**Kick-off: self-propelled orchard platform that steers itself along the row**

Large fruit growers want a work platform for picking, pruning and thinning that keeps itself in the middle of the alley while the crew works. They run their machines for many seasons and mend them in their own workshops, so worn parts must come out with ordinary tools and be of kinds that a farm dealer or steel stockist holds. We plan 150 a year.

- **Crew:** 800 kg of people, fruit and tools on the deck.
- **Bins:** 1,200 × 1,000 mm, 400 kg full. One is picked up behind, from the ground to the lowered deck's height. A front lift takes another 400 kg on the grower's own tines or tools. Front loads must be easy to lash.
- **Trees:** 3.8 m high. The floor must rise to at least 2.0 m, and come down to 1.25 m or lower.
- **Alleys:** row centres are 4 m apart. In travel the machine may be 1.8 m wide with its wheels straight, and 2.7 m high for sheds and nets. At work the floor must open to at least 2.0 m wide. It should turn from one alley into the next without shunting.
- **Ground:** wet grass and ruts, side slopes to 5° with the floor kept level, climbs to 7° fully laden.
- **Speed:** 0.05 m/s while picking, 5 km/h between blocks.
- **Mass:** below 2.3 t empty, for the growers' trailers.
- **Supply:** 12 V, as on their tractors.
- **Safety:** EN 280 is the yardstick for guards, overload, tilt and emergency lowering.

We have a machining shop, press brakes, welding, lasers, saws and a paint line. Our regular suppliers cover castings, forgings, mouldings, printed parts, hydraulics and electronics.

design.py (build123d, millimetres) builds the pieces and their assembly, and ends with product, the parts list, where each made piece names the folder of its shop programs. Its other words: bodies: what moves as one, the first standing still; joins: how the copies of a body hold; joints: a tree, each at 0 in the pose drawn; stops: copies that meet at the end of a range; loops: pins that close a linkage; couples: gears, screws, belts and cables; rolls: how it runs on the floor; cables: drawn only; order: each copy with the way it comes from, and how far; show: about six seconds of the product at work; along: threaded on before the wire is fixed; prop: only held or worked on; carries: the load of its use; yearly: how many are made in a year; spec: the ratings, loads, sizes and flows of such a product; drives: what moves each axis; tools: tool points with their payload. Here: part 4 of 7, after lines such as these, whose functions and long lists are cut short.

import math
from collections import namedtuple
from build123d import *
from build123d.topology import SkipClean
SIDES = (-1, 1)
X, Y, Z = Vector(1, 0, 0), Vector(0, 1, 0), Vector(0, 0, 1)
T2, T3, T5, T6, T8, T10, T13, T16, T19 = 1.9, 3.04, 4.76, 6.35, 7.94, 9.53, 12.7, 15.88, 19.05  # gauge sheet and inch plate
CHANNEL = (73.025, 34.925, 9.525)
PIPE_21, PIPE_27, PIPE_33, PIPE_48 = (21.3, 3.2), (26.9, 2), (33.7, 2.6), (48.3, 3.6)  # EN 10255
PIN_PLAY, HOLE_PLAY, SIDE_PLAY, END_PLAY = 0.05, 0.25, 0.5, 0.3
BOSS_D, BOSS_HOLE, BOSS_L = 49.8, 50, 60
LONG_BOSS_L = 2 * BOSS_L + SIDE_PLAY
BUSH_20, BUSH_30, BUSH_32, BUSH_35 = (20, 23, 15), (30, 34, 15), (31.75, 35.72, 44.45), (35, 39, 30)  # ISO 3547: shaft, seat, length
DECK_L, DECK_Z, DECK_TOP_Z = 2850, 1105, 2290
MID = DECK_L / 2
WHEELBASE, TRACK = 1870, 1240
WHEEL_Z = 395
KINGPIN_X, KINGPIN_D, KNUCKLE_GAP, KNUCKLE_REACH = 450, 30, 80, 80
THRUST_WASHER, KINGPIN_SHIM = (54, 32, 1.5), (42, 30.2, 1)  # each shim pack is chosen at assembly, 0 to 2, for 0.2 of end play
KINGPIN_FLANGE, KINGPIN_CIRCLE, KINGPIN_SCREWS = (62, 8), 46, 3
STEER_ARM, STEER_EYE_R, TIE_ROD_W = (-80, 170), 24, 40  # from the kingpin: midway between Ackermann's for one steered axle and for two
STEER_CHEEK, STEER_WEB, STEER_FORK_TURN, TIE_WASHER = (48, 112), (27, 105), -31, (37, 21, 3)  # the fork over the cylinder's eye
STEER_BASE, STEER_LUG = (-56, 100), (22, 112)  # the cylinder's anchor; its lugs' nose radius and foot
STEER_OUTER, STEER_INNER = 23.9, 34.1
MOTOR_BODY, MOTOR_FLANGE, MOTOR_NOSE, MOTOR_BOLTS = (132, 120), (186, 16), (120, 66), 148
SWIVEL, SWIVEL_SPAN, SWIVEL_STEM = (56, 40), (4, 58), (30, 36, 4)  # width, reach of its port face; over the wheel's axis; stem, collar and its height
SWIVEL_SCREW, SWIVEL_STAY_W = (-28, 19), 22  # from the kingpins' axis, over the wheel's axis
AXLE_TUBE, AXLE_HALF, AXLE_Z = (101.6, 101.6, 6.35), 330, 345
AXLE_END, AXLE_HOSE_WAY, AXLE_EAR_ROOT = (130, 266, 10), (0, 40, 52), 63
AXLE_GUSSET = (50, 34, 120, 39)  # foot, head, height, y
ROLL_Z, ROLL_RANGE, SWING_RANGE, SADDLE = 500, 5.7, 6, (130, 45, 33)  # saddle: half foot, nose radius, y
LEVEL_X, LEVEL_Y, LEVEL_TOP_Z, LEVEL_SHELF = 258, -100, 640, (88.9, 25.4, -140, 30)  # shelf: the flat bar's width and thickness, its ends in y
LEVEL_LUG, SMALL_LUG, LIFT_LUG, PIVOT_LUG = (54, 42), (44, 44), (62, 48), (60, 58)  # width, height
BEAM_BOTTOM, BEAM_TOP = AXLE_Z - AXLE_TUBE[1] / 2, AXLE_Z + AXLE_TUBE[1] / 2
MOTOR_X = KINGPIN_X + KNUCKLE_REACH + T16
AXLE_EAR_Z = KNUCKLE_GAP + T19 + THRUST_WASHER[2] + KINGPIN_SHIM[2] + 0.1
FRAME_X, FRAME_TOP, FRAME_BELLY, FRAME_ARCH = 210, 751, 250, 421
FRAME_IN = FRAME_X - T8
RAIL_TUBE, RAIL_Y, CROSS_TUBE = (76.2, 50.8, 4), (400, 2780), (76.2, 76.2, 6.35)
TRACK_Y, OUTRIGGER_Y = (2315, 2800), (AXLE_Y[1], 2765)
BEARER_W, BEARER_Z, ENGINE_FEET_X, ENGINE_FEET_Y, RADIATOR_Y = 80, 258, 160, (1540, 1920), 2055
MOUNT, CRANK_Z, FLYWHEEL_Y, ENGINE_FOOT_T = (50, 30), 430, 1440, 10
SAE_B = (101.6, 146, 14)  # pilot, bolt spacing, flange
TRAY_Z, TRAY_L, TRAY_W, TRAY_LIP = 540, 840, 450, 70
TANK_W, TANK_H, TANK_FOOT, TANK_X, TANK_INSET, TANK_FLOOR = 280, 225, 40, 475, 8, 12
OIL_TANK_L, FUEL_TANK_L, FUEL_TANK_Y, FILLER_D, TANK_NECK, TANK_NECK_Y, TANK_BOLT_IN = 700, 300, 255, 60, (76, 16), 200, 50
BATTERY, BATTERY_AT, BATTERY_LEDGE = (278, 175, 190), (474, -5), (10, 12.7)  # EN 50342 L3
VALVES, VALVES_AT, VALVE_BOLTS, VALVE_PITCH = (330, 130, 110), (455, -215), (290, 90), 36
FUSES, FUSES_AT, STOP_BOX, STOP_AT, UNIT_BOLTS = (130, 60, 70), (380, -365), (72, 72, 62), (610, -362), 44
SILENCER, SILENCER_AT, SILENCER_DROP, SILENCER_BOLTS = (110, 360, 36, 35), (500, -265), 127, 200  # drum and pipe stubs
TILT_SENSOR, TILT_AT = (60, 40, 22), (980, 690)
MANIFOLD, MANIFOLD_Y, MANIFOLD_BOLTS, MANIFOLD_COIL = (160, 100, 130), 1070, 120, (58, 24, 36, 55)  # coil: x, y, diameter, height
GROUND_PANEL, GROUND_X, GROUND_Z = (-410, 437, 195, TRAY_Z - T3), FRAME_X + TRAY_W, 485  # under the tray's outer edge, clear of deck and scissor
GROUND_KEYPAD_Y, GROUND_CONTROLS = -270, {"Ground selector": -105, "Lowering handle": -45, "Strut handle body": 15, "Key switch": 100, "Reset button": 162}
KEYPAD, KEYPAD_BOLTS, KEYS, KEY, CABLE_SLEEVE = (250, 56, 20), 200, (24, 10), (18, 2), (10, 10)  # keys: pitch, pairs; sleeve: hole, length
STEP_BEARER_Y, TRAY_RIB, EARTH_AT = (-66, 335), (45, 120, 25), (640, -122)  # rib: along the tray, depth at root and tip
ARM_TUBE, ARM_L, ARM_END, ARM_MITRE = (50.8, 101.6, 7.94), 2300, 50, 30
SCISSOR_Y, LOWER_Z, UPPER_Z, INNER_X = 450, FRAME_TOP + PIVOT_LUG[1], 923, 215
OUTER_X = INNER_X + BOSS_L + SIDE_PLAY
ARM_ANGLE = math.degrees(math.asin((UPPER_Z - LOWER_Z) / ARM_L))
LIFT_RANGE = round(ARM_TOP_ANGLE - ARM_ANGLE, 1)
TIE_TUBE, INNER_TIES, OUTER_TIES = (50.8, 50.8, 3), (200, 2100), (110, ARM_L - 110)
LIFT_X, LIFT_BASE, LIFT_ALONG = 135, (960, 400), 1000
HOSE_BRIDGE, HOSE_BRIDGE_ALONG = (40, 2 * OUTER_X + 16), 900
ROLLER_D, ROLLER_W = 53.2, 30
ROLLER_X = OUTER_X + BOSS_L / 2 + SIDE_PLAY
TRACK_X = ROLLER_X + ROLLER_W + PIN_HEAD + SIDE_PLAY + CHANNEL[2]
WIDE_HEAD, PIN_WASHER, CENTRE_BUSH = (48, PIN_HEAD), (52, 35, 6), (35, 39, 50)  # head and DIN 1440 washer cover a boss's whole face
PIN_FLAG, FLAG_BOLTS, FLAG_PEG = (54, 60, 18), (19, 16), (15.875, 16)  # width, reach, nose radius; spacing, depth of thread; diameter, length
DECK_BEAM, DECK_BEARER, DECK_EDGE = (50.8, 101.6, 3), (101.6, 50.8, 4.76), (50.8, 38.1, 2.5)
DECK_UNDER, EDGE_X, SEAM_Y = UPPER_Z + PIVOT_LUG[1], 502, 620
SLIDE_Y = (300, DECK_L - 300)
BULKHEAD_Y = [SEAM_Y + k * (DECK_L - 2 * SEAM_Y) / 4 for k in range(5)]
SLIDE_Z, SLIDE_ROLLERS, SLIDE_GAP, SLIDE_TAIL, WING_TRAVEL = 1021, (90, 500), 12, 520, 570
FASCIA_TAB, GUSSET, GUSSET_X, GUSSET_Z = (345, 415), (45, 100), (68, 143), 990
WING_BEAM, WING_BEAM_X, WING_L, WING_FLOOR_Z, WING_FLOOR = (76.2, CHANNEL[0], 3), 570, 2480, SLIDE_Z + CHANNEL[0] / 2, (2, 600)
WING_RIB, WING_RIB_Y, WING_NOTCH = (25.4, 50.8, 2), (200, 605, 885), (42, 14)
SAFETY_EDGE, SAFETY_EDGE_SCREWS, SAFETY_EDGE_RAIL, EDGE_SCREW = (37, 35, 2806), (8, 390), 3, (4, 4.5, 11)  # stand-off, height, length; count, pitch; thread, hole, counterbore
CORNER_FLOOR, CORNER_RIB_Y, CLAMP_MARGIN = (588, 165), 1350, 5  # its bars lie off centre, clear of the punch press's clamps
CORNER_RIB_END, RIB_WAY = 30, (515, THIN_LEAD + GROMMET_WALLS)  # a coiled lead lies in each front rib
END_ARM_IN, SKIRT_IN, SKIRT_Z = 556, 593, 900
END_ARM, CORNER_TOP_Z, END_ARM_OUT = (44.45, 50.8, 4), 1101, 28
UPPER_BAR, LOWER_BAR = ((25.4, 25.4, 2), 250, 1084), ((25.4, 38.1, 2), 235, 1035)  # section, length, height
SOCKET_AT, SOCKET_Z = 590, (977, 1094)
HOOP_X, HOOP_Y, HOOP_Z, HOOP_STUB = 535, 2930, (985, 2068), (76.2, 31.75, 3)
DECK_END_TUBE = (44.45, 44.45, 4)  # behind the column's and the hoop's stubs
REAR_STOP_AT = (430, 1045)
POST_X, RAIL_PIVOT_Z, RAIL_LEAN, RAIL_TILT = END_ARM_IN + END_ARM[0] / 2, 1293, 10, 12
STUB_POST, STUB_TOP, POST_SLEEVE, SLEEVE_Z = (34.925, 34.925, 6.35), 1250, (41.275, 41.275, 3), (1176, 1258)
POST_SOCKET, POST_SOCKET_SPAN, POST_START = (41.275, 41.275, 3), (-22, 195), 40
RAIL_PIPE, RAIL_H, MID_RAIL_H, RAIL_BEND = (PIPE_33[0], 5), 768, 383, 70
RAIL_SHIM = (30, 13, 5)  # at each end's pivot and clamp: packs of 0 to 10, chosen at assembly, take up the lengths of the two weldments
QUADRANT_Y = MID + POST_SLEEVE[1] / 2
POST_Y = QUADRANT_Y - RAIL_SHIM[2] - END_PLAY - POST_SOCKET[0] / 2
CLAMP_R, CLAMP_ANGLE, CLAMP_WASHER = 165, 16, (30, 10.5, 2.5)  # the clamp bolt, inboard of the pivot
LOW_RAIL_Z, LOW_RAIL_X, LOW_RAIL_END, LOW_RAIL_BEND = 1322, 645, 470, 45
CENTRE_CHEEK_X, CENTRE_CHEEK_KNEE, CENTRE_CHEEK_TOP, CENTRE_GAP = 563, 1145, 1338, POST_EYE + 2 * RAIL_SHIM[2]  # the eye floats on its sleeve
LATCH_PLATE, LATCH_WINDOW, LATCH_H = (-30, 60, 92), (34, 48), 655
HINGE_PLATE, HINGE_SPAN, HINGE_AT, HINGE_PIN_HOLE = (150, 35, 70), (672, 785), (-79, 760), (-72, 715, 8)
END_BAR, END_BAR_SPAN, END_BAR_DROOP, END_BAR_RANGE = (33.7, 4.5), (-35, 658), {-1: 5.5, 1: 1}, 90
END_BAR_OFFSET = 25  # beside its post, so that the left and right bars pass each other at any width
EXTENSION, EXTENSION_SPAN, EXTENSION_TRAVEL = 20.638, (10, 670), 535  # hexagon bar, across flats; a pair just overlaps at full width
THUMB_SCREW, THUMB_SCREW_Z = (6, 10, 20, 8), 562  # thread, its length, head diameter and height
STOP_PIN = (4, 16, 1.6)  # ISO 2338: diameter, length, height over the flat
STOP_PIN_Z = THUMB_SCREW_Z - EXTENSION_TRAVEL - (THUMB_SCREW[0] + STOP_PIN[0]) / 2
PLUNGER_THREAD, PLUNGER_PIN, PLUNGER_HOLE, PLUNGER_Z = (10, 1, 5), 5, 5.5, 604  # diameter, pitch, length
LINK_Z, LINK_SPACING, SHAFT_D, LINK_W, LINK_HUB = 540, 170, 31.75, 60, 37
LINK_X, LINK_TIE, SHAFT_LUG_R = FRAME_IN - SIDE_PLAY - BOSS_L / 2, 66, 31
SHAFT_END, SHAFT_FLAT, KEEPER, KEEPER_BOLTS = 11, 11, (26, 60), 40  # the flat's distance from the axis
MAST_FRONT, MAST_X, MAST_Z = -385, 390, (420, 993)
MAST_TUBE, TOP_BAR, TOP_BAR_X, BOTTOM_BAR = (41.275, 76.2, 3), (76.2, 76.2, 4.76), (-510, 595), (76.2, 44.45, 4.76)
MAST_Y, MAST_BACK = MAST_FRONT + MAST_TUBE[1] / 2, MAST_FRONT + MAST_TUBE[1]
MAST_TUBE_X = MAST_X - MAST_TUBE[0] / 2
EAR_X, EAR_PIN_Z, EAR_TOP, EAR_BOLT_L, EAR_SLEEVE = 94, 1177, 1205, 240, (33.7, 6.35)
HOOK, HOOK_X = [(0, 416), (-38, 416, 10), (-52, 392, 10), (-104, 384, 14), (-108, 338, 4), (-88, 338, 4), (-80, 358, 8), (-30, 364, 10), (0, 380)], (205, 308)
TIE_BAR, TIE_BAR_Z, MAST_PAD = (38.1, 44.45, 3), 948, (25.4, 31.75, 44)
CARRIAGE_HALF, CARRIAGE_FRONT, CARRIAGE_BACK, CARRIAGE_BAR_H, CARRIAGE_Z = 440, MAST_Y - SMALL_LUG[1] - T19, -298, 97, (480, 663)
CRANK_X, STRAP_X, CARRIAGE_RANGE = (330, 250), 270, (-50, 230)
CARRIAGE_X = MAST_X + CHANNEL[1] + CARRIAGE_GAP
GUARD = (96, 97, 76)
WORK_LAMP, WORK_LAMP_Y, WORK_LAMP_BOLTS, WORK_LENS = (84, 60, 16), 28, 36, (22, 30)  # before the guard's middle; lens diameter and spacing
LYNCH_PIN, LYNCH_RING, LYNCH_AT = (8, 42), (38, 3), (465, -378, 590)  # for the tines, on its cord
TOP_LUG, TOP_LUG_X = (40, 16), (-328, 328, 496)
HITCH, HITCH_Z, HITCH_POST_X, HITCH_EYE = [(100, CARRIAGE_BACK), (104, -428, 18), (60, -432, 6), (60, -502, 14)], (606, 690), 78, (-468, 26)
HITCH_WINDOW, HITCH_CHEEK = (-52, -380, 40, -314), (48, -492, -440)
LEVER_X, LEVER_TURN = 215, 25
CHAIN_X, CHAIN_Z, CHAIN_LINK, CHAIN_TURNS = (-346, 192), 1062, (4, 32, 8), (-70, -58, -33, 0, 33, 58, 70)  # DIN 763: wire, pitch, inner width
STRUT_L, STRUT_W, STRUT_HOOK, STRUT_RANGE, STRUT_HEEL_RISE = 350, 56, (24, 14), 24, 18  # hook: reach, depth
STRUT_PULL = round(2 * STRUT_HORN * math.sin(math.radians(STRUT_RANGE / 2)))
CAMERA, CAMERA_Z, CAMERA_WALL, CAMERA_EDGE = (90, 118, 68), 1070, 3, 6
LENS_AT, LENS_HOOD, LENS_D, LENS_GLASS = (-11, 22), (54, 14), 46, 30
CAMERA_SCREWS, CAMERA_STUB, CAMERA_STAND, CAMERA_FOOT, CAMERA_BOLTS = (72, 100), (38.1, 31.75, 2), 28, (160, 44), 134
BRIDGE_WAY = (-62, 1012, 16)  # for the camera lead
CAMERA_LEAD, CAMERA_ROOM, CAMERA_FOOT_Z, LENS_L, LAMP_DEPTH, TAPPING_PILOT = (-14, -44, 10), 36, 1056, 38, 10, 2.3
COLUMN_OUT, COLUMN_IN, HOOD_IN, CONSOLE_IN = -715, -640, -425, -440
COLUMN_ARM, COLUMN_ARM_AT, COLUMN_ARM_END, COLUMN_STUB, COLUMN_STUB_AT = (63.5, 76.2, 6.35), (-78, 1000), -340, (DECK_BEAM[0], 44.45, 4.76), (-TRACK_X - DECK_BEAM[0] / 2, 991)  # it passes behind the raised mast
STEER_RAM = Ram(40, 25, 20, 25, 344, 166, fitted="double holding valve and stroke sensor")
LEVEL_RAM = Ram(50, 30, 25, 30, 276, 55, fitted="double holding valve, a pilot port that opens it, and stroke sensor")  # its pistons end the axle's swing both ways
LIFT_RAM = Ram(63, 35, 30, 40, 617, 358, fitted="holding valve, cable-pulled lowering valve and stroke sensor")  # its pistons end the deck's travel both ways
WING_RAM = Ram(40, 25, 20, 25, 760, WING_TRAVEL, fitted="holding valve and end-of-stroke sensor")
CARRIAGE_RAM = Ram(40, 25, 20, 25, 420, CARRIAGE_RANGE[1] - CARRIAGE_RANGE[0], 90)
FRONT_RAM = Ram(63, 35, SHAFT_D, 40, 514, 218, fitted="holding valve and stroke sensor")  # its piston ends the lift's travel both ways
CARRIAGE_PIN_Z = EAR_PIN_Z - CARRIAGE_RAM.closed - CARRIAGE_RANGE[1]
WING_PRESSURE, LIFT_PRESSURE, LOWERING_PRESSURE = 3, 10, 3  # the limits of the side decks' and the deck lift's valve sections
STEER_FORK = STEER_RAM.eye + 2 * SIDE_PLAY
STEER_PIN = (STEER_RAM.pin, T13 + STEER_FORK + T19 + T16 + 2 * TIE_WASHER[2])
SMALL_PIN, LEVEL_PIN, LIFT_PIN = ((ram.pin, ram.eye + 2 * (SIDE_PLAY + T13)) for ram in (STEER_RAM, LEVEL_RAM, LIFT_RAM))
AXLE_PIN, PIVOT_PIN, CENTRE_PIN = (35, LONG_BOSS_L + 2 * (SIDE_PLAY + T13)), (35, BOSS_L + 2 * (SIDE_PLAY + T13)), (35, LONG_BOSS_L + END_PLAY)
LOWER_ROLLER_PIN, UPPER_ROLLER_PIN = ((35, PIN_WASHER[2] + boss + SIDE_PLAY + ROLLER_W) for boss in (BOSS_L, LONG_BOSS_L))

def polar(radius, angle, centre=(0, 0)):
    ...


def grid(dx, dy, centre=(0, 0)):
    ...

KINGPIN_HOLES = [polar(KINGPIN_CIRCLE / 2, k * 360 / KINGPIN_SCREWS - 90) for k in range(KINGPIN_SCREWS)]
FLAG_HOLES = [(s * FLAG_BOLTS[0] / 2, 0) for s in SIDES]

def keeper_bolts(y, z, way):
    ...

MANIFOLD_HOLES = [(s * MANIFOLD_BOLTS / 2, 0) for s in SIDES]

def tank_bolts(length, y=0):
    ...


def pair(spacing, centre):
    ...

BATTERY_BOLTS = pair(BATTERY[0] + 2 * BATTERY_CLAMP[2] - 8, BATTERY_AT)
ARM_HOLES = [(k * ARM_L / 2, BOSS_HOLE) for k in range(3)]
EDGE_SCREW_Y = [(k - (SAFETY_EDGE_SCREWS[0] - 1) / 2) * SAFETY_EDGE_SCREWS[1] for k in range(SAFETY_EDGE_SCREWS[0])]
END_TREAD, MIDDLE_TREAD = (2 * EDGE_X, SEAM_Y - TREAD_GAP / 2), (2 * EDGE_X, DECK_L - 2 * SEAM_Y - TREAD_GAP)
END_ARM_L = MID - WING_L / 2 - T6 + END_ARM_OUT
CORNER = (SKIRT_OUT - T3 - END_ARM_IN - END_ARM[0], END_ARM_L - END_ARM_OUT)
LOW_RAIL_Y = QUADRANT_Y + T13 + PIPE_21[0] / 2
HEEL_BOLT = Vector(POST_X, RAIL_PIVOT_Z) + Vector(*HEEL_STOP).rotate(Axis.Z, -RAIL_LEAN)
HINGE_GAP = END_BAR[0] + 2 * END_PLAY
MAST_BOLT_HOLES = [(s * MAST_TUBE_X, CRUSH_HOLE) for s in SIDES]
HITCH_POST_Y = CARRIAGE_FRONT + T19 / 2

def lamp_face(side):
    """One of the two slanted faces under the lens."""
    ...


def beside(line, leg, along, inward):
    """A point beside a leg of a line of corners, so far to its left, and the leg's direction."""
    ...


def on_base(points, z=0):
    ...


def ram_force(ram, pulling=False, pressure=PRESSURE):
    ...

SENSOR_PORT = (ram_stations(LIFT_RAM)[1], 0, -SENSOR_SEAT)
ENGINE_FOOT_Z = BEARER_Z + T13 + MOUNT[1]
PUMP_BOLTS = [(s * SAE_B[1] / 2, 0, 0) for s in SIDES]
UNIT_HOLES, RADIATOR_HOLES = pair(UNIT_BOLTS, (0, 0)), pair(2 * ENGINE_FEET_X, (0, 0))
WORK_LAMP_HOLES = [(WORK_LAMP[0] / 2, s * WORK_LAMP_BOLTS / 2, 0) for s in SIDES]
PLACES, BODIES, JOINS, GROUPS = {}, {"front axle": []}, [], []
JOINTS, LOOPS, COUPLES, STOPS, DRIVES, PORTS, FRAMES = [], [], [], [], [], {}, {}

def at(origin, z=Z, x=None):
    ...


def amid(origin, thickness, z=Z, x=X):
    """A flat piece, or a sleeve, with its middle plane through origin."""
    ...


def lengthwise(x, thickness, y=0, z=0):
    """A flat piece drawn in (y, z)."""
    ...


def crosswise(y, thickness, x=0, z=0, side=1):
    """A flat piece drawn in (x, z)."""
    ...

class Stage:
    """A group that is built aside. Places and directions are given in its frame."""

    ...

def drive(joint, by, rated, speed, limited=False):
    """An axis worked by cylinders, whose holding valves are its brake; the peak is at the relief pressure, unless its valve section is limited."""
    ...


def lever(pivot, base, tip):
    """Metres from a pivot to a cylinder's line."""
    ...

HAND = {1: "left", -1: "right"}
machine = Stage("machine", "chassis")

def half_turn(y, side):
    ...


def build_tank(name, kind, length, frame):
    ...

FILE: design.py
def build_power():
    feet = [Vector(s * ENGINE_FEET_X, y, ENGINE_FOOT_Z) for y in ENGINE_FEET_Y for s in SIDES]
    machine.screws("Engine mount", [foot - Z * MOUNT[1] for foot in feet], Z)
    pack = Stage("power pack", "chassis", Pos(0, FLYWHEEL_Y, CRANK_Z))
    pack.put("Engine", Location(), Z)
    pack.put("Governor actuator", Location())
    pack.put("Tandem pump", Location(), -Y)
    pack.screws("Bolt M12x30", [Vector(p) - Y * SAE_B[2] for p in PUMP_BOLTS], -Y)
    machine.fit(pack, Z * 600)
    machine.screws("Bolt M10x20", [foot + Z * ENGINE_FOOT_T for foot in feet], Z)
    machine.put("Radiator", Pos(0, RADIATOR_Y, BEARER_Z + T8), Z * 550)
    machine.screws("Bolt M8x20", [(x, RADIATOR_Y, BEARER_Z) for x, _ in RADIATOR_HOLES], -Z)
    machine.put("Drive manifold", Pos(0, MANIFOLD_Y, BEARER_Z + T8), Z * 550)
    machine.screws("Bolt M8x20", [(x, MANIFOLD_Y, BEARER_Z) for x, _ in MANIFOLD_HOLES], -Z)
    machine.put("Tilt sensor", at((FRAME_IN, *TILT_AT), -X, Y), Z * 200)
    machine.screws("Bolt M6x16", [(FRAME_X, y, z) for y, z in pair(UNIT_BOLTS, TILT_AT)], X)
    machine.put("Silencer", half_turn(MID, -1) * Pos(*SILENCER_AT, TRAY_Z - T3), -Z)
    machine.screws("Bolt M8x20", [(-x, MID - y, TRAY_Z) for x, y in pair(SILENCER_BOLTS, SILENCER_AT)], Z)
    for s, name, kind, length, y in ((-1, "oil tank", "Oil tank", OIL_TANK_L, 0), (1, "fuel tank", "Fuel tank", FUEL_TANK_L, FUEL_TANK_Y)):
        tank, shell = build_tank(name, kind, length, Pos(s * TANK_X, MID + y, TRAY_Z))
        fittings = {"Filler cap": -TANK_NECK_Y, "Return filter": TANK_NECK_Y} if s < 0 else {"Filler cap": 0}
        for along in fittings.values():
            tank.put("Tank neck", Pos(0, along, TANK_H), Z, weld=shell)
        for piece, along in fittings.items():
            tank.put(piece, Pos(0, along, TANK_H + TANK_NECK[1]), Z)
        machine.fit(tank, Z * 300)
        machine.bolted(8, 20, [(s * x, MID + y, TRAY_Z + T3) for x, y in tank_bolts(length, y)], Z, 2 * T3)
    shelf = Pos(0, MID, TRAY_Z)
    machine.put("Battery", shelf * Pos(*BATTERY_AT), Z * 300)
    for s, (x, y) in zip(SIDES, BATTERY_BOLTS):
        machine.put("Battery seat", shelf * at((x, y, 0), Z, X * s), Z * 300)
        machine.put("Battery clamp", shelf * at((x, y, BATTERY_LEDGE[1]), Z, X * s), Z * 300)
    machine.bolted(8, 35, [(x, MID + y, TRAY_Z + BATTERY_LEDGE[1] + T5) for x, y in BATTERY_BOLTS], Z, BATTERY_LEDGE[1] + T5 + T3)
    machine.bolted(8, 20, [(EARTH_AT[0], MID + EARTH_AT[1], TRAY_Z)], Z, T3)  # earth stud
    machine.put("Valve bank", shelf * Pos(*VALVES_AT), Z * 300)
    machine.screws("Bolt M8x20", [(x, MID + y, TRAY_Z - T3) for x, y in grid(*VALVE_BOLTS, VALVES_AT)], -Z)
    machine.put("Fuse box", shelf * Pos(*FUSES_AT), Z * 300)
    machine.put("Stop station", shelf * Pos(*STOP_AT), Z * 300)
    machine.put("Stop station head", shelf * Pos(*STOP_AT, STOP_BOX[2]))
    machine.screws("Bolt M6x16", [(x, MID + y, TRAY_Z - T3) for x, y in pair(UNIT_BOLTS, FUSES_AT) + pair(UNIT_BOLTS, STOP_AT)], -Z)


def build_ground_controls():
    machine.put("Keypad", at((GROUND_X, MID + GROUND_KEYPAD_Y, GROUND_Z), X, Y), X)
    machine.screws("Bolt M6x16", [(GROUND_X - T5, y, z) for y, z in pair(KEYPAD_BOLTS, (MID + GROUND_KEYPAD_Y, GROUND_Z))], -X)
    for piece, y in GROUND_CONTROLS.items():
        seat = Vector(GROUND_X, MID + y, GROUND_Z)
        control = machine.put(piece, at(seat, X, Z), X)
        if piece == "Strut handle body":
            handle = machine.put("Strut handle", at(seat, X, Z), None, "strut handle")
            machine.joint("strut handle", "slide", "chassis", "strut handle", seat, X, range=[0, STRUT_PULL], holds_by=[control, handle], after={"deck lift": LIFT_RANGE})
            COUPLES.append({"follows": "maintenance strut", "drive": "strut handle", "ratio": STRUT_RANGE / STRUT_PULL, "cable": True})
        machine.screws("Panel nut", [seat - X * T5], -X)


def build_axle(end, turn, y):
    """Local +y points to the middle of the machine."""
    body, place = end + " axle", half_turn(y, turn)
    beam = Stage(body + " weldment", body, place)
    tube_copy = beam.put("Axle beam", at((0, 0, AXLE_Z), X, Y), Z)
    arm_z = WHEEL_Z - KNUCKLE_GAP - T19 / 2
    ram_z, tie_z = arm_z + (T19 + STEER_FORK) / 2, arm_z - (T19 + T16) / 2 - TIE_WASHER[2]
    eye_x, eye_y = KINGPIN_X + STEER_ARM[0], STEER_ARM[1]
    saddles = [beam.put("Axle saddle", crosswise(s * SADDLE[2], T13, z=ROLL_Z), Z, weld=tube_copy) for s in SIDES]
    boss = beam.put("Long boss", crosswise(0, LONG_BOSS_L, z=ROLL_Z), Y, weld=saddles)
    beam.lugs("Steering lug", (*STEER_BASE, ram_z), Z, Y, STEER_RAM.eye, tube_copy)
    plates, stays = {}, {s: Vector(s * (KINGPIN_X + SWIVEL_SCREW[0]), -SWIVEL[0] / 2, WHEEL_Z + SWIVEL_SCREW[1]) for s in SIDES}
    for s in SIDES:
        plates[s] = plate_copy = beam.put("Axle end plate", lengthwise(s * (AXLE_HALF + T16 / 2), T16, z=WHEEL_Z), X * s, weld=tube_copy)
        beam.put("Swivel stay", at(stays[s], -Y, -Z * s), X * s, weld=plate_copy)
        for k in SIDES:
            beam.put("Axle ear", amid((s * KINGPIN_X, 0, WHEEL_Z + k * (AXLE_EAR_Z + T19 / 2)), T19, Z, -Y * s), X * s, weld=plate_copy)
            beam.put("Axle gusset", crosswise(k * AXLE_GUSSET[3], T13, s * AXLE_HALF, BEAM_TOP, s), Z, weld=[tube_copy, plate_copy])
        shelf = beam.put("Levelling shelf", Pos(s * LEVEL_X, 0, BEAM_BOTTOM - LEVEL_SHELF[1]), -Z, weld=tube_copy)
        beam.lugs("Levelling foot lug", (s * LEVEL_X, LEVEL_Y, BEAM_BOTTOM + LEVEL_LUG[1]), Y, Z, LEVEL_RAM.eye, shelf)
    for s in SIDES:
        beam.bushed("Pivot bush", BUSH_35, (0, s * (LONG_BOSS_L - BUSH_35[2] - 4) / 2, ROLL_Z), Y * s, boss)
        beam.put("Axle grommet", at((s * (AXLE_HALF + T16 / 2), 0, WHEEL_Z + AXLE_HOSE_WAY[1]), X), X * (s * 30), snap=plates[s])
    axle = Stage(body + " complete", body, place)
    axle.fit(beam, Z)
    knuckles = {}
    for s in SIDES:
        corner = f"{end} {HAND[s * turn]}"
        knuckles[s] = corner + " knuckle"
        knuckle = Stage(knuckles[s] + " weldment", knuckles[s], place)
        face = knuckle.put("Knuckle plate", lengthwise(s * (MOTOR_X - T16 / 2), T16, z=WHEEL_Z), Z)
        seats = [Vector(s * KINGPIN_X, 0, WHEEL_Z + k * (KNUCKLE_GAP + T19 / 2)) for k in SIDES]
        ears = [knuckle.put(piece, amid(seat, T19, Z * s, X * s), -X * s, weld=face) for piece, seat in zip(("Steering arm", "Knuckle ear"), seats)]
        u, v = polar(1, STEER_FORK_TURN)
        fork, back = Vector(s * eye_x, eye_y, arm_z + T19 / 2), Vector(s * u, v)
        web = knuckle.put("Steering fork web", amid(fork, T19, back.cross(Z), back), Z * 60, weld=ears[0])
        knuckle.put("Steering fork cheek", at(fork + Z * STEER_FORK, Z, Z.cross(back)), Z * 60, weld=web)
        for k, seat, ear in zip(SIDES, seats, ears):
            knuckle.bushed("Kingpin bush", BUSH_30, seat, Z * k, ear)
        axle.fit(knuckle, X * s)
        for k, seat in zip(SIDES, seats):
            axle.put("Thrust washer", at(seat + Z * (k * T19 / 2), Z * k), -Y, knuckles[s])
            axle.put("Kingpin shim", at(seat + Z * (k * (T19 / 2 + THRUST_WASHER[2])), Z * k), -Y)
            flange = Plane((s * KINGPIN_X, 0, WHEEL_Z + k * (AXLE_EAR_Z + T19)), x_dir=Y * (s * k), z_dir=-Z * k)
            axle.put("Kingpin", flange.location, Z * (k * 50))
            axle.screws("Bolt M8x20", [flange.from_local_coords(hole) for hole in on_base(KINGPIN_HOLES, -KINGPIN_FLANGE[1])], Z * k)
        mount = at((s * MOTOR_X, 0, WHEEL_Z), X * s, Y)
        by = [axle.put("Wheel motor", at(mount.position, X * s, Y * s), X * s, knuckles[s]), axle.put("Wheel hub", mount, None, corner + " wheel")]
        axle.put("Motor swivel", at((s * KINGPIN_X, 0, WHEEL_Z), Z, X * s))
        axle.screws("Bolt M12x30", [(s * (MOTOR_X + MOTOR_FLANGE[1]), u, WHEEL_Z + v) for u, v in grid(MOTOR_BOLTS, MOTOR_BOLTS)], X * s, knuckles[s])
        axle.screws("Bolt M6x16", [stays[s] - Y * T6], -Y)
        words = {"range": [-STEER_OUTER, STEER_INNER]} if s > 0 else {}  # the cylinder's piston ends both locks, so its stall force stays out of the linkage
        axle.joint(end + " steering" if s > 0 else corner + " kingpin", "hinge", body, knuckles[s], (s * KINGPIN_X, 0, WHEEL_Z), Z, **words)
        axle.joint(corner + " wheel", "hinge", knuckles[s], corner + " wheel", (s * TRACK / 2, 0, WHEEL_Z), X * turn)
        DRIVES.append({"joint": corner + " wheel", "by": by, "rated": 700, "peak": 1000, "speed": 240, "brake": True})
    tie = Stage(end + " tie rod with bushes", end + " tie rod", place)
    rod = tie.put("Tie rod", amid((0, eye_y, tie_z), T16), Z)
    for s in SIDES:
        tie.bushed("Tie rod bush", BUSH_20, (s * eye_x, eye_y, tie_z), Z, rod)
    base, tip = (*STEER_BASE, ram_z), (eye_x, eye_y, ram_z)
    by = axle.ram("Steering", STEER_RAM, end + " steering", base, tip, Y, Y)
    axle.pinned("Small cylinder pin", SMALL_PIN, base, -Z)
    axle.fit(tie, Y)
    for s in SIDES:
        head = Vector(s * eye_x, eye_y, ram_z + STEER_FORK / 2 + T13)
        axle.put("Tie rod washer", Pos(s * eye_x, eye_y, tie_z + T16 / 2), Y, knuckles[s])
        pin_copy = axle.put("Steering pin", at(head, -Z), Z * 100, knuckles[s])
        axle.screws("Tie rod washer", [(s * eye_x, eye_y, tie_z - T16 / 2 - END_PLAY)], -Z, knuckles[s])
        axle.clip(STEER_PIN[0], head - Z * STEER_PIN[1], -Z, pin_copy, knuckles[s])
    axle.joint(end + " tie rod", "hinge", knuckles[1], end + " tie rod", (eye_x, eye_y, tie_z), Z)
    axle.loop(end + " tie rod", knuckles[-1], (-eye_x, eye_y, tie_z), Z)
    axle.ram_joints(end + " steering", body, knuckles[1], base, tip, Z)
    drive(end + " steering", by, ram_force(STEER_RAM, True) * lever((KINGPIN_X, 0, ram_z), base, tip), 16)
    machine.fit(axle, -Z * 350)
    machine.pinned("Axle pin", AXLE_PIN, (0, y, ROLL_Z), -Y, clip_detour=[X * 60, Z * 400] * (end == "rear"))


def build_levelling(end, turn, axle_y):
    """Each axle is held by two cylinders, so the raised or widened deck stands on all four wheels. With the deck down and both side decks home, charge pressure from the float valve opens the rear pair's holding valves, and it floats."""
    y = axle_y + turn * LEVEL_Y
    for s in SIDES:
        name, base, tip = f"{end} {HAND[s]} levelling", (s * LEVEL_X, y, BEAM_BOTTOM + LEVEL_LUG[1]), (s * LEVEL_X, y, LEVEL_TOP_Z)
        by = machine.ram("Levelling", LEVEL_RAM, name, base, tip, X * s, X * (s * 70))
        machine.pinned("Levelling pin", LEVEL_PIN, base, Y * turn, end + " axle", clip_detour=[X * (s * 50), Y * (-200 * turn)])
        machine.pinned("Levelling pin", LEVEL_PIN, tip, Y * turn)
        machine.ram_joints(name, end + " axle", "chassis", base, tip, Y)
    drive(end + " levelling", by, (ram_force(LEVEL_RAM) + ram_force(LEVEL_RAM, True)) * LEVEL_X / 1000, 1.5)

def build_scissor():
    """The arms are open, so the controller halts a descent 300 mm above the bottom for three seconds, with the horn sounding, as EN 280 asks."""
    rise, fall = Vector(0, *polar(1, ARM_ANGLE)), Vector(0, *polar(1, -ARM_ANGLE))
    foot, head = Vector(0, SCISSOR_Y, LOWER_Z), Vector(0, SCISSOR_Y, UPPER_Z)
    under = rise.cross(X)
    eye = foot + rise * LIFT_ALONG + under * (CROSS_TUBE[1] / 2 + LIFT_LUG[1])
    scissor = Stage("scissor", "inner arms")
    for body, x, start, way, flip in (("outer arms", OUTER_X, head, fall, 1), ("inner arms", INNER_X, foot, rise, -1)):
        frame, inner = Stage(body + " weldment", body), flip < 0
        first = frame.put("Scissor arm", at(start - X * x, way, X * flip), Z)
        ties = [frame.put("Inner arm tie" if inner else "Outer arm tie", at(start + way * along, X, way), X, weld=first) for along in (INNER_TIES if inner else OUTER_TIES)]
        if inner:
            ties.append(frame.put("Lift cross tube", at(start + way * LIFT_ALONG, X, way), X, weld=first))
        arms, seats = [first, frame.put("Scissor arm", at(start + X * x, way, X * flip), X, weld=ties)], []
        up = X.cross(way)
        if inner:
            carriers = [(INNER_TIES[0], up, TIE_TUBE[1] / 2, ties[0]), (LIFT_ALONG, -up, CROSS_TUBE[1] / 2, ties[-1])]
        else:
            bridge = frame.put("Hose bridge", at(start + way * HOSE_BRIDGE_ALONG + up * (ARM_TUBE[1] / 2), up, X), Z, weld=arms)
            carriers = [(OUTER_TIES[0], up, TIE_TUBE[1] / 2, ties[0]), (HOSE_BRIDGE_ALONG, up, ARM_TUBE[1] / 2 + T8, bridge)]
        for along, out, height, base in carriers:
            frame.put("Inner hose loop" if inner else "Outer hose loop", at(start + way * along + out * height, X.cross(out), X), out, weld=base)
        for s, arm in zip(SIDES, arms):
            if inner:
                frame.lugs("Lift cylinder lug", eye + X * (s * LIFT_X), X, under, LIFT_RAM.eye, ties[-1])
            for along, _ in ARM_HOLES:
                long, middle = inner and along == ARM_L, start + way * along + X * (s * x)
                boss = frame.put("Long boss" if long else "Scissor boss", at(middle - X * (s * BOSS_L / 2), X * s), X * s, weld=arm)
                lining = ("Centre bush", CENTRE_BUSH) if along == ARM_L / 2 else ("Pivot bush", BUSH_35)
                seats += [(*lining, middle, -X * s, boss)] + [(*lining, middle + X * (s * (BOSS_L + 12)), X * s, boss)] * long
            if inner:
                frame.put("Flag peg", at(start + way * (ARM_L / 2 + PIN_FLAG[1]) + X * (s * (x - ARM_TUBE[0] / 2)), -X * s), -X * (s * 40), weld=arm)
        for seat in seats:
            frame.bushed(*seat)
        scissor.fit(frame, [rise * 1030, Z * 400] if inner else Z)
    for s in SIDES:
        seat = foot + rise * (ARM_L / 2) + X * (s * (OUTER_X + BOSS_L / 2))
        flag = Plane(seat - X * (s * CENTRE_PIN[1]), x_dir=rise, z_dir=-X * s)
        scissor.put("Scissor centre pin", at(seat, -X * s, rise), X * s)
        scissor.put("Pin flag", flag.location, -X * (s * 40))
        scissor.screws("Bolt M8x20", [flag.from_local_coords(hole) for hole in on_base(FLAG_HOLES, T8)], -X * s)
        for body, end, piece, size in (("inner arms", foot + rise * ARM_L, "Upper roller pin", UPPER_ROLLER_PIN), ("outer arms", head + fall * ARM_L, "Lower roller pin", LOWER_ROLLER_PIN)):
            roller, middle = Stage(f"{HAND[s]} roller of the {body}", body), end + X * (s * (ROLLER_X + ROLLER_W / 2))
            roller.bushed("Pivot bush", BUSH_35, middle, X * s, roller.put("Scissor roller", amid(middle, ROLLER_W, X * s, Y), Z))
            scissor.fit(roller, X * s)
            scissor.pinned(piece, size, end + X * (s * (ROLLER_X + ROLLER_W - size[1] / 2)), -X * s, body, washer=True)
    machine.joint("deck lift", "hinge", "chassis", "inner arms", foot, X, range=[0, LIFT_RANGE])
    machine.joint("scissor centre", "hinge", "inner arms", "outer arms", foot + rise * (ARM_L / 2), X)
    machine.joint("deck pivot", "hinge", "outer arms", "deck", head, X)
    machine.loop("chassis", "outer arms", head + fall * ARM_L + X * (ROLLER_X + ROLLER_W / 2), X, type="slot", along=Y)
    machine.loop("deck", "inner arms", foot + rise * ARM_L + X * (ROLLER_X + ROLLER_W / 2), X, type="slot", along=Y)
    for s in SIDES:
        name, base, tip = HAND[s] + " lift", (s * LIFT_X, *LIFT_BASE), eye + X * (s * LIFT_X)
        cylinder = Stage(name + " cylinder with sensor", name + " barrel")
        by = cylinder.ram("Lift", LIFT_RAM, name, base, tip, Z, Z)
        barrel = Plane(PLACES["Lift cylinder barrel"][-1])
        cylinder.screws("Load sensor", [barrel.from_local_coords(SENSOR_PORT)], -barrel.z_dir)
        machine.fit(cylinder, Z * 500)
        machine.pinned("Lift cylinder pin", LIFT_PIN, base, X * s)
        machine.ram_joints(name, "chassis", "inner arms", base, tip, X)
    drive("deck lift", by, 2 * ram_force(LIFT_RAM, False, LIFT_PRESSURE) * lever(foot, (0, *LIFT_BASE), eye), 2.7, limited=True)
    machine.fit(scissor, [Y * 100, Z * 400])
    for s in SIDES:
        machine.pinned("Scissor pivot pin", PIVOT_PIN, foot + X * (s * INNER_X), -X * s)
        machine.pinned("Lift cylinder pin", LIFT_PIN, eye + X * (s * LIFT_X), X * s, "inner arms")


def build_side_rail(s, wing):
    body = HAND[s] + " rail"
    rail = Stage(body + " weldment", body, wing.frame * Pos(POST_X, 0, RAIL_PIVOT_Z) * Rot(0, RAIL_LEAN, 0))
    top = rail.put("Top rail", lengthwise(0, 0), Z)
    post = rail.put("Centre post", at((0, 0, 0), Z, Y), -Z, weld=top)
    rail.put("Rail latch plate", Pos(0, -PIPE_33[0] / 2 - T3, LATCH_H) if s > 0 else at((0, PIPE_33[0] / 2 + T3, LATCH_H + LATCH_PLATE[2]), -Z, X), -Y * s, weld=post)
    sectors, rests, (u, v) = [], {}, polar(1, 180 + RAIL_LEAN + END_BAR_DROOP[s])
    along, under = Vector(u, 0, v), Vector(-v, 0, u)
    for e in SIDES:
        rail.put("Middle rail", at((0, 0, MID_RAIL_H), Y * e, Z), -Z * 450, weld=[top, post])
        socket = rail.put("Post socket", at((0, e * POST_Y, 0), Z, Y), -Z * 200, weld=top)
        sectors.append(rail.put("Sector plate", crosswise(e * (QUADRANT_Y - RAIL_SHIM[2] - T6 / 2), T6), -X, weld=socket))
        web = rail.put("Hinge web", lengthwise(-(PIPE_33[0] + T13) / 2, T13, e * POST_Y), -X, weld=top)
        plates = [rail.put("Hinge plate", crosswise(e * POST_Y + END_BAR_OFFSET + k * (HINGE_GAP + T8) / 2, T8), -X, weld=web) for k in SIDES]
        rests[e] = rail.put("End bar rest", at(Vector(HINGE_AT[0], e * POST_Y + END_BAR_OFFSET, HINGE_AT[1]) + (along + under) * (END_BAR[0] / 2), under, along), -X, weld=plates)
    eye = rail.put("Centre post eye", at((0, 0, 0), Z, Y), -Z, weld=post)
    heel = rail.put("Centre post heel", crosswise(0, T19), -Z, weld=eye)
    for e in SIDES:
        end = "rear" if e == s else "front"
        name, hinge = f"{end} {HAND[s]} end bar", Vector(HINGE_AT[0], e * POST_Y + END_BAR_OFFSET, HINGE_AT[1])
        gate = Stage(name + " with extension", name, rail.frame * at(hinge, along, -Y * e))
        bar = gate.put("End bar", Location(), Z)
        gate.put("End bar plug", at((0, 0, END_BAR_SPAN[0]), -Z), -Z, press=bar)
        slider = f"{end} {HAND[s]} extension"
        inner = Stage(slider + " with stop pin", slider, gate.frame)
        extension = inner.put("End bar extension", at((0, 0, 0), Z, Y), Z)
        stop = inner.put("Stop pin", at((EXTENSION / 2 + STOP_PIN[2], 0, STOP_PIN_Z), -X), X * 20, press=extension)
        cap = inner.put("Extension cap", at((0, 0, END_BAR_SPAN[1]), Z, Y), Z * 25, glue=extension)
        gate.fit(inner, Z * 700)
        (thumb,) = gate.screws("Thumb screw", [(EXTENSION / 2 + THUMB_SCREW[1], 0, THUMB_SCREW_Z)], X)
        gate.put("Extension interlock" if end == "front" else "Extension plunger", at((END_BAR[0] / 2, 0, PLUNGER_Z), X, Y), X * 45)
        FRAMES.update({stage.body: stage.frame for stage in (wing, rail, gate)})
        gate.joint(slider, "slide", name, slider, (0, 0, THUMB_SCREW_Z), Z, range=[0, EXTENSION_TRAVEL], holds_by=[thumb, extension])
        STOPS.extend({"joint": slider, "at": travel, "between": pieces} for travel, pieces in ((0, [cap, bar]), (EXTENSION_TRAVEL, [stop, thumb])))
        gate.put("End bar pivot sleeve", at((0, 0, 0), X), X, body)
        rail.fit(gate, Z)
        rail.bolted(10, 65, [hinge + Y * (e * (HINGE_GAP / 2 + T8))], Y * e, HINGE_GAP + 2 * T8)
        rail.put("End post sleeve", at((0, e * (QUADRANT_Y - RAIL_SHIM[2]), 0), -Y * e), Y * e, wing.body)
        rail.joint(name, "hinge", body, name, hinge, Y, range=[0, END_BAR_RANGE], holds_by="hand", **({"after": {f"{end} left end bar": END_BAR_RANGE}} if s < 0 else {}))
        STOPS.extend({"joint": name, "at": angle, "between": [bar, rests[e]]} for angle in (0, END_BAR_RANGE))
    rail.put("Centre post sleeve", at((0, 0, 0), Y), Y, wing.body)
    wing.fit(rail, Z * 250)
    for e in SIDES:
        (u, v), packed = polar(CLAMP_R, 90 + CLAMP_ANGLE), T13 + RAIL_SHIM[2]
        pivot = Vector(POST_X, e * (QUADRANT_Y + T13), RAIL_PIVOT_Z)
        seat = pivot + Vector(u, 0, v)
        _, shim = (wing.put("Rail shim", at(place - Y * (e * T13), -Y * e), -X * 60) for place in (pivot, seat))
        wing.bolted(12, 80, [pivot], Y * e, packed + POST_SOCKET[0] + 2 * END_PLAY)
        (clamp,) = wing.screws("Bolt M10x45", [seat], Y * e, travel=50)
        wing.screws("Clamp washer", [seat - Y * (e * (packed + T6))], -Y * e)
        wing.screws("Lock nut M10", [seat - Y * (e * (packed + T6 + CLAMP_WASHER[2]))], -Y * e)
    stop = wing.put("Centre post sleeve", at((HEEL_BOLT.X, 0, HEEL_BOLT.Y), Y), -X * 60)
    wing.bolted(12, 80, [(x, -s * (CENTRE_GAP / 2 + T6), z) for x, z in ((POST_X, RAIL_PIVOT_Z), (HEEL_BOLT.X, HEEL_BOLT.Y))], -Y * s, CENTRE_GAP + 2 * T6)
    raised = {f"{end} {hand} end bar": END_BAR_RANGE for hand in ("left", "right") for end in ("front", "rear")}
    wing.joint(body, "hinge", wing.body, body, (POST_X, 0, RAIL_PIVOT_Z), Y, range=[-RAIL_TILT, 0], holds_by=[shim, sectors[1]], after=raised)
    STOPS.extend({"joint": body, "at": angle, "between": pieces} for angle, pieces in ((-RAIL_TILT, [sectors[1], clamp]), (0, [sectors[1], clamp]), (0, [heel, stop])))


WING_RAM_Y, WING_RAM_TIP = -T6 / 2 - SMALL_LUG[1], WING_BEAM_X - SMALL_LUG[1]


def build_side_deck(s):
    """Local +x points outward, and y = 0 is the middle of the deck."""
    body = HAND[s] + " side deck"
    wing = Stage(body + " with rail", body, half_turn(MID, s))
    beam = wing.put("Side deck beam", at((WING_BEAM_X + WING_BEAM[0] / 2, 0, WING_FLOOR_Z - WING_BEAM[1] / 2), Y, X), Z)
    wing.lugs("Small cylinder lug", (WING_RAM_TIP, WING_RAM_Y, SLIDE_Z), Y, -X, WING_RAM.eye, beam)
    ribs = [wing.put("Side deck rib", at((0, e * y, WING_FLOOR_Z - WING_RIB[1] / 2), X, Y), -X, weld=beam) for e in SIDES for y in WING_RIB_Y]
    for e in SIDES:
        back = e * (MID - SLIDE_Y[0] + s * (T8 / 2 + SLIDE_GAP + CHANNEL[1]))
        ribs.append(wing.put("Slide channel", at((-SLIDE_TAIL, back, SLIDE_Z), X, Z * (e * s)), -X, weld=beam))
    floor = wing.put("Side deck floor", Pos(sum(WING_FLOOR) / 2, 0, WING_FLOOR_Z), Z, weld=[beam, *ribs])
    skirt = wing.put("Side deck skirt", crosswise(0, 0), Z * 250, weld=[beam, floor])
    cheeks = [wing.put("Centre post cheek", crosswise(e * (CENTRE_GAP + T6) / 2, T6), Z, weld=skirt) for e in SIDES]
    quadrants, arm_z, arm_x = [], WING_FLOOR_Z - END_ARM[1] / 2, END_ARM_IN + END_ARM[0]
    for e in SIDES:
        root = e * (WING_L / 2 + T6)
        end = wing.put("Side deck end plate", crosswise(root - e * T6 / 2, T6), Y * e, weld=[beam, skirt])
        arm = wing.put("Side deck end arm", at((POST_X, root, arm_z), Y * e, X), Y * e, weld=end)
        cap = wing.put("End arm cap", at((POST_X, root + e * END_ARM_L, arm_z), Y * e, -X * e), Y * e, weld=arm)
        stub = wing.put("Stub post", Pos(POST_X, e * MID, 0), Z, weld=arm)
        rib = wing.put("Corner rib", at((0, e * CORNER_RIB_Y, WING_FLOOR_Z - WING_RIB[1] / 2), X, Y), -X, weld=arm)
        wing.put("Corner floor", Pos(WING_FLOOR[0] + CORNER_FLOOR[0] / 2, e * (WING_L + CORNER_FLOOR[1]) / 2 + CLAMP_MARGIN, WING_FLOOR_Z), Z, weld=[arm, rib, floor])
        way = Vector(CORNER[0], -e * CORNER[1]).normalized()
        out = Vector(-way.Y, way.X) * e
        corner = wing.put("Corner skirt", amid(Vector(arm_x, e * MID) + out * (T3 / 2), T3, way.cross(Z), way), X, weld=[arm, end])
        wing.put("Corner top", amid((arm_x, root, CORNER_TOP_Z + T3 / 2), T3, Z * e, X), Z, weld=[corner, end])
        if e != s:
            front_rib = rib
            for piece, (section, _, z), base, width in (("Lower toe bar", LOWER_BAR, arm, END_ARM[0]), ("Upper toe bar", UPPER_BAR, [stub, cap], STUB_POST[0])):
                wing.put(piece, at((POST_X - width / 2, e * (MID + END_ARM_OUT - section[0] / 2), z), -X, Y), -X, weld=base)
            if s > 0:
                wing.put("Corner socket", Pos(SOCKET_AT, e * (MID + END_ARM_OUT + T3 + PIPE_33[0] / 2), 0), Y * e, weld=cap)
        sleeve_copy = wing.put("Post sleeve", Pos(POST_X, e * MID, 0), Z, weld=stub)
        quadrants.append(wing.put("Quadrant plate", crosswise(e * (QUADRANT_Y + T13 / 2), T13, POST_X, RAIL_PIVOT_Z), Y * e, weld=sleeve_copy))
    low = wing.put("Low rail", Pos(0, 0, LOW_RAIL_Z), X * 250, weld=quadrants + cheeks)
    for e in SIDES:
        wing.put("Low rail plug", at((LOW_RAIL_END, e * LOW_RAIL_Y, LOW_RAIL_Z), -X), -X, press=low)
    wing.put("Rib grommet", Pos(RIB_WAY[0], -s * CORNER_RIB_Y, WING_FLOOR_Z - WING_RIB[1] + WING_RIB[2] / 2), -Z * 20, snap=front_rib)
    build_side_rail(s, wing)
    return wing


def build_deck():
    frame = Stage("deck weldment", "deck")
    beams = [frame.put("Deck beam", at((s * (TRACK_X + DECK_BEAM[0] / 2), 0, DECK_UNDER - DECK_BEAM[1] / 2), Y, X), Z if s < 0 else None) for s in SIDES]
    bearer = frame.put("Deck pivot bearer", at((0, SCISSOR_Y, DECK_UNDER + DECK_BEARER[1] / 2), X, Y), Z, weld=beams)
    for s, beam in zip(SIDES, beams):
        frame.put("Roller track", at((s * TRACK_X, TRACK_Y[0], UPPER_Z), Y, -Z * s), -X * s, weld=beam)
        frame.lugs("Scissor pivot lug", (s * OUTER_X, SCISSOR_Y, UPPER_Z), X, -Z, BOSS_L, bearer)
    plates = [frame.put("Deck bulkhead", crosswise(y, T6), Z, weld=beams) for y in BULKHEAD_Y]
    plates += [frame.put("Slide bulkhead", crosswise(y, T8), Z, weld=beams) for y in SLIDE_Y]
    front, rear = frame.put("Front fascia", crosswise(T5 / 2, T5), -Y, weld=beams), frame.put("Rear fascia", crosswise(DECK_L - T5 / 2, T5), Y, weld=beams)
    for e, fascia_copy in zip(SIDES, (front, rear)):
        frame.put("Deck end tube", at((0, MID + e * (MID - T5 - DECK_END_TUBE[0] / 2), DECK_UNDER + DECK_END_TUBE[1] / 2), X, Y), Z, weld=[*beams, fascia_copy])
    stubs, edges = [], []
    for s in SIDES:
        frame.lugs("Small cylinder lug", (s * (WING_RAM_TIP - WING_RAM.closed), MID + s * WING_RAM_Y, SLIDE_Z), Z, -Y * s, WING_RAM.eye, plates[2])
        edges.append(frame.put("Deck edge tube", at((s * (EDGE_X + DECK_EDGE[0] / 2), 0, DECK_Z - DECK_EDGE[1] / 2), Y, X * s), Z, weld=[*plates, front, rear]))
        stubs.append(frame.put("Hoop stub", at((s * HOOP_X, 0, REAR_STOP_AT[1]), Y, Z), Y, weld=rear))
        for x in GUSSET_X:
            frame.put("Fascia gusset", lengthwise(s * x, T10, 0, GUSSET_Z), -Y, weld=front)
    hoop = frame.put("Rear hoop", crosswise(HOOP_Y, 0), Y, weld=stubs)
    stub = frame.put("Column stub", at((COLUMN_STUB_AT[0], 0, COLUMN_STUB_AT[1]), Y, X), -Y, weld=front)
    arm = frame.put("Column arm", at((0, *COLUMN_ARM_AT), X, Y), -Y, weld=stub)
    frame.put("Column flange", lengthwise(COLUMN_IN + T10 / 2, T10), -X, weld=arm)
    frame.put("Middle tread plate", Pos(0, MID, DECK_Z - T3), Z, weld=plates[:5] + edges)
    frame.put("End tread plate", Pos(0, END_TREAD[1] / 2, DECK_Z - T3), Z, weld=[front, plates[5], plates[0], *edges])
    frame.put("End tread plate", Pos(0, DECK_L - END_TREAD[1] / 2, DECK_Z - T3), Z, weld=[rear, plates[6], plates[4], *edges])
    deck = Stage("deck with side decks", "deck")
    deck.fit(frame, Z)
    for s in SIDES:
        deck.put("Hoop plug", at((s * HOOP_X, HOOP_Y, HOOP_Z[0]), -Z), -Z, press=hoop)
        face = Vector(s * (EDGE_X + DECK_EDGE[0]), MID, DECK_Z - DECK_EDGE[1] / 2)
        deck.put("Safety edge", at(face, X * s, Y), X * s)
        deck.screws("Button screw M4x8", [face + Vector(s * SAFETY_EDGE_RAIL, y) for y in EDGE_SCREW_Y], X * s, travel=60)
    station = at((REAR_STOP_AT[0], DECK_L, REAR_STOP_AT[1]), Y, X)
    deck.put("Stop station", station, Y)
    deck.put("Stop station head", station * Pos(0, 0, STOP_BOX[2]))
    deck.screws("Bolt M6x16", [(x, DECK_L - T5, z) for x, z in pair(UNIT_BOLTS, REAR_STOP_AT)], -Y)
    for s in SIDES:
        for e, y in zip(SIDES, SLIDE_Y):
            deck.rollers([Vector(s * x, y + e * s * T8 / 2, SLIDE_Z) for x in SLIDE_ROLLERS], Y * (e * s), stand_off=True)
    for s in SIDES:
        name = HAND[s] + " side deck"
        tip = Vector(s * WING_RAM_TIP, MID + s * WING_RAM_Y, SLIDE_Z)
        base = tip - X * (s * WING_RAM.closed)
        by = deck.ram("Side deck", WING_RAM, name, base, tip, -Y * s, X * (s * 900), ("deck", name), 90)
        deck.pinned("Small cylinder pin", SMALL_PIN, base, Z)
        deck.joint(name, "slide", "deck", name, tip, X * s, range=[0, WING_TRAVEL], after={f"front {hand} extension": EXTENSION_TRAVEL for hand in HAND.values()})
        STOPS.extend({"joint": name, "at": travel, "between": by} for travel in (0, WING_TRAVEL))
        drive(name, by, ram_force(WING_RAM, True, WING_PRESSURE), 100, limited=True)
    for s in SIDES:
        deck.fit(build_side_deck(s), X * (s * 1200))
        deck.pinned("Small cylinder pin", SMALL_PIN, (s * WING_RAM_TIP, MID + s * WING_RAM_Y, SLIDE_Z), Y * s, HAND[s] + " side deck", [-Z * 200], [-Z * 200])  # level, and open from below
    machine.fit(deck, [-Y * 100, Z * 400])
    for s in SIDES:
        machine.pinned("Scissor pivot pin", PIVOT_PIN, (s * OUTER_X, SCISSOR_Y, UPPER_Z), X * s, "deck")


def link_shaft(point, body):
    """A shaft through a pair of link arms. Its keeper lies on the side away from the machine's middle."""
    way = 1 if point.Y > MID else -1
    machine.put("Link shaft", at(point, X, Y * way), -X * 450, body)
    machine.put("Shaft keeper", at(point - X * (FRAME_X + T6), X, Y * way), [-Z * KEEPER[1], -X * 60], body)
    machine.screws("Bolt M6x16", [(-FRAME_X - T6, y, z) for y, z in keeper_bolts(point.Y, point.Z, way)], -X, body, 20)


def build_links(end, way, y, line, angle, limits, ram, carrier):
    """Two frames of parallel arms, with the cylinder on their diagonal. Gives the lower arms' tip."""
    name, (length, _) = end + " bin lift", line[-1]
    chord, pivot, spacing = Vector(0, way * polar(1, angle)[0], polar(1, angle)[1]), Vector(0, y, LINK_Z), Z * LINK_SPACING
    tip = pivot + chord * length
    for level, start, (a, b) in (("lower", pivot, line[:2]), ("upper", pivot + spacing, line[:-3:-1])):
        frame = Stage(f"{end} {level} link weldment", f"{end} {level} links", at(start, X * way, chord))
        tie = frame.put("Link tie", Pos(beside([a, b], 0, LINK_TIE, 0)[0]), Z)
        arms = [frame.put(end.capitalize() + " link arm", amid((0, 0, s * LINK_X), T16), Z * s, weld=tie) for s in SIDES]
        seats = [((x, 0, s * LINK_X), Z * s, arm) for s, arm in zip(SIDES, arms) for x in (0, length)]
        bosses = [frame.put("Link boss", amid(middle, BOSS_L), out, weld=arm) for middle, out, arm in seats]
        for (middle, out, _), boss in zip(seats, bosses):
            frame.bushed("Link bush", BUSH_32, middle, out, boss)
        if level == "upper":
            by = machine.ram(end.capitalize() + " lift", ram, name, start, tip, Z, [(tip - start).normalized() * 40, Z * 450])
        machine.fit(frame, Z * 450)
        link_shaft(start, "chassis")
    machine.joint(name, "hinge", "chassis", f"{end} lower links", pivot, X * way, range=[limit - angle for limit in limits])
    machine.joint(f"{end} upper links", "hinge", "chassis", f"{end} upper links", pivot + spacing, X)
    machine.joint(carrier + " pivot", "hinge", f"{end} lower links", carrier, tip, X)
    machine.loop(f"{end} upper links", carrier, tip + spacing, X)
    machine.ram_joints(name, "chassis", carrier, pivot + spacing, tip, X)
    lowest = Vector(0, way * polar(length, limits[0])[0], polar(length, limits[0])[1])
    drive(name, by, ram_force(ram, True) * lever(pivot, pivot + spacing, pivot + lowest), 12)
    return tip


def work_lamp(side):
    return Plane((side * (CARRIAGE_X + T8 + GUARD[0] - T5 - WORK_LAMP[0] / 2), MAST_Y - WORK_LAMP_Y, CARRIAGE_Z[1] + CARRIAGE_BAR_H / 2), x_dir=X * side, z_dir=-Y)


def build_carriage():
    carriage, (low, high) = Stage("carriage weldment", "carriage"), CARRIAGE_Z
    bar = carriage.put("Carriage front bar", crosswise(CARRIAGE_FRONT + T19 / 2, T19, z=low), Z)
    carriage.lugs("Small cylinder lug", (0, MAST_Y, CARRIAGE_PIN_Z), X, Y, CARRIAGE_RAM.eye, bar)
    carriage.put("Carriage strap", Pos(0, 0, low), Y, weld=bar)
    sides = [carriage.put("Carriage side", lengthwise(s * (CARRIAGE_X + T8 / 2), T8), Y, weld=bar) for s in SIDES]
    crank = carriage.put("Carriage cranked bar", Pos(0, 0, high), Z, weld=sides)
    carriage.put("Hose crook", at((LEVER_X, HITCH_POST_Y, low + CARRIAGE_BAR_H), -Y, X) * Rot(0, LEVER_TURN, 0), -Y, weld=bar)
    posts = [carriage.put("Hitch post", Pos(s * HITCH_POST_X, HITCH_POST_Y, 0), Z, weld=bar) for s in SIDES]
    lower = carriage.put("Hitch plate", Pos(0, 0, HITCH_Z[0]), Z * 200, weld=posts)
    cheeks = [carriage.put("Hitch cheek", lengthwise(s * HITCH_CHEEK[0], T10), Z, weld=lower) for s in SIDES]
    carriage.put("Hitch plate", Pos(0, 0, HITCH_Z[1]), Z, weld=[crank, *posts, *cheeks])
    for s, side in zip(SIDES, sides):
        carriage.put("Roller guard", at((s * (CARRIAGE_X + T8), MAST_Y, high + CARRIAGE_BAR_H / 2), -Y, X * s), X * s, weld=side)
    for s in SIDES:
        carriage.rollers([Vector(s * CARRIAGE_X, MAST_Y, z + CARRIAGE_BAR_H / 2) for z in CARRIAGE_Z], -X * s)
        lamp = work_lamp(s)
        housing = carriage.put("Work lamp", lamp.location, -Y)
        for place in pair(WORK_LENS[1], (0, 0)):
            carriage.put("Work lamp lens", lamp.location * Pos(*place, WORK_LAMP[2] / 2), glue=housing)
        carriage.screws("Button screw M6x16", [lamp.from_local_coords(hole) + X * (s * T5) for hole in WORK_LAMP_HOLES], X * s)
    carriage.put("Lynch pin", Pos(LYNCH_AT), -Y)
    return carriage, posts


def build_camera():
    back_y = MAST_FRONT - T5 - CAMERA_STAND - T3
    camera = Stage("camera", "mast", at((0, back_y, CAMERA_Z), -Y, X))
    foot = camera.put("Camera foot", Pos(0, CAMERA_FOOT_Z - CAMERA_Z, -T3 - CAMERA_STAND - T5), Z)
    stub = camera.put("Camera stub", Pos(0, CAMERA_FOOT_Z - CAMERA_Z, -T3 - CAMERA_STAND), Z, weld=foot)
    back = camera.put("Camera back", Pos(0, 0, -T3), Z, weld=stub)
    camera.put("Grommet", Pos(*CAMERA_LEAD[:2], -T3 / 2), Z, snap=back)
    housing = camera.put("Camera housing", Location(), Z)
    camera.screws("Tapping screw 2.9x13", on_base(grid(*CAMERA_SCREWS), -T3), -Z)
    lens = Pos(*LENS_AT, CAMERA[2] + LENS_HOOD[1])
    module = camera.put("Camera module", lens, Z, glue=housing)
    camera.put("Camera lens", lens * Pos(0, 0, -4), glue=module)
    for s in SIDES:
        lamp = camera.put("Lamp module", lamp_face(s) * Pos(0, 0, -LAMP_DEPTH), Plane(lamp_face(s)).z_dir, glue=housing)
        camera.put("Lamp lens", lamp_face(s), glue=lamp)
    return camera

def build_mast(tip):
    mast = Stage("mast weldment", "mast")
    bridges = [mast.put("Mast bridge", crosswise(y, T8), come) for y, come in ((MAST_FRONT + T8 / 2, Z), (MAST_BACK - T8 / 2, None))]
    for s, piece, chain_x in zip(SIDES, ("Short top bar", "Long top bar"), CHAIN_X):
        ear = mast.put("Mast ear", lengthwise(s * (EAR_X + T13 / 2), T13, MAST_Y), X * s, weld=bridges)
        top = mast.put(piece, at((0, MAST_Y, MAST_Z[1] + TOP_BAR[1] / 2), X, Y), X * s, weld=ear)
        upright = mast.put("Mast upright", Pos(s * MAST_TUBE_X, MAST_Y, 0), -Z, weld=top)
        mast.put("Mast foot", Pos(s * MAST_TUBE_X, MAST_Y, MAST_Z[0]), -Z, weld=upright)
        mast.put("Mast channel", at((s * MAST_X, MAST_Y, MAST_Z[0]), Z, -Y * s), X * s, weld=[top, upright])
        stand_off = (CHAIN_LINK[2] + CHAIN_LINK[0]) / math.sqrt(8) + CHAIN_LINK[0] / 2
        mast.put("Retaining chain", crosswise(MAST_FRONT - stand_off, 0, chain_x, CHAIN_Z), -Y, weld=top)
        for x in TOP_LUG_X:
            if x * s > 0:
                mast.put("Top bar lug", lengthwise(x, T19, MAST_Y, MAST_Z[1] + TOP_BAR[1]), Z, weld=top)
    carrier = Stage("mast carrier weldment", "mast")
    bottom = carrier.put("Mast bottom bar", at((0, MAST_Y, MAST_Z[0] - BOTTOM_BAR[1] / 2), X, Z), Z)
    cheeks = [carrier.put("Mast cheek", lengthwise(s * (FRAME_X - T8 / 2), T8), Y, weld=bottom) for s in SIDES]
    carrier.lugs("Mast shaft lug", tip, X, Y, FRONT_RAM.eye, bottom)
    tie_y = MAST_BACK + MAST_PAD[0] + TIE_BAR[0] / 2
    tie = carrier.put("Mast tie bar", at((0, tie_y, TIE_BAR_Z), X, Y), Z, weld=cheeks)
    for s in SIDES:
        carrier.put("Bottom bar sleeve", Pos(s * MAST_TUBE_X, MAST_Y, MAST_Z[0]), -Z, weld=bottom)
        carrier.put("Tie bar sleeve", at((s * MAST_TUBE_X, tie_y, TIE_BAR_Z), Y), Y, weld=tie)
        mast.put("Mast pad", at((s * MAST_TUBE_X, MAST_BACK, TIE_BAR_Z), Y, X), Y, weld=f"Mast upright-{(s + 3) // 2}")
        for x in HOOK_X:
            carrier.put("Hook lug", lengthwise(s * x, T13, MAST_FRONT), -Y, weld=bottom)
    lift, (carriage, posts) = Stage("mast with carriage", "mast"), build_carriage()
    lift.fit(mast, Z)
    for s, bridge in zip(SIDES, bridges):
        lift.put("Bridge grommet", at((BRIDGE_WAY[0], MAST_Y + s * (MAST_TUBE[1] - T8) / 2, BRIDGE_WAY[1]), Y), Y * (s * 20), snap=bridge)
    lift.fit(carriage, -Z * 400)
    lift.fit(carrier, -Z * 650)
    lift.screws("Bolt M12x60", [(x, MAST_Y, MAST_Z[0] - BOTTOM_BAR[1]) for x, _ in MAST_BOLT_HOLES], -Z, travel=65)
    lift.screws("Bolt M12x60", [(x, tie_y + TIE_BAR[0] / 2, TIE_BAR_Z) for x, _ in MAST_BOLT_HOLES], Y, travel=65)
    base, eye = Vector(0, MAST_Y, CARRIAGE_PIN_Z), Vector(0, MAST_Y, EAR_PIN_Z)
    by = lift.ram("Carriage", CARRIAGE_RAM, "carriage", base, eye, Y, Z * 750, ("carriage", "mast"))
    lift.pinned("Small cylinder pin", SMALL_PIN, base, X, "carriage", *[[-Z * 76, -Y * 250]] * 2)
    for s in SIDES:
        lift.put("Ear sleeve", at(eye, X * s), Z)
    lift.bolted(20, EAR_BOLT_L, [eye - X * (EAR_X + T13)], -X, 2 * (EAR_X + T13))
    for s, post in zip(SIDES, posts):
        lift.put("Hitch pin", Pos(s * HITCH_POST_X, HITCH_POST_Y, HITCH_Z[1] + T13 + T5), Z, "carriage", rests=post)
    lift.fit(build_camera(), -Y)
    lift.screws("Bolt M6x16", [(x, MAST_FRONT - T5, z) for x, z in pair(CAMERA_BOLTS, (0, CAMERA_FOOT_Z))], -Y)
    lift.joint("carriage", "slide", "mast", "carriage", base, Z, range=CARRIAGE_RANGE)
    STOPS.extend({"joint": "carriage", "at": travel, "between": by} for travel in CARRIAGE_RANGE)
    drive("carriage", by[::-1], ram_force(CARRIAGE_RAM, True), 100)
    machine.fit(lift, -Y * 300)
    link_shaft(tip, "mast")
    link_shaft(tip + Z * LINK_SPACING, "mast")
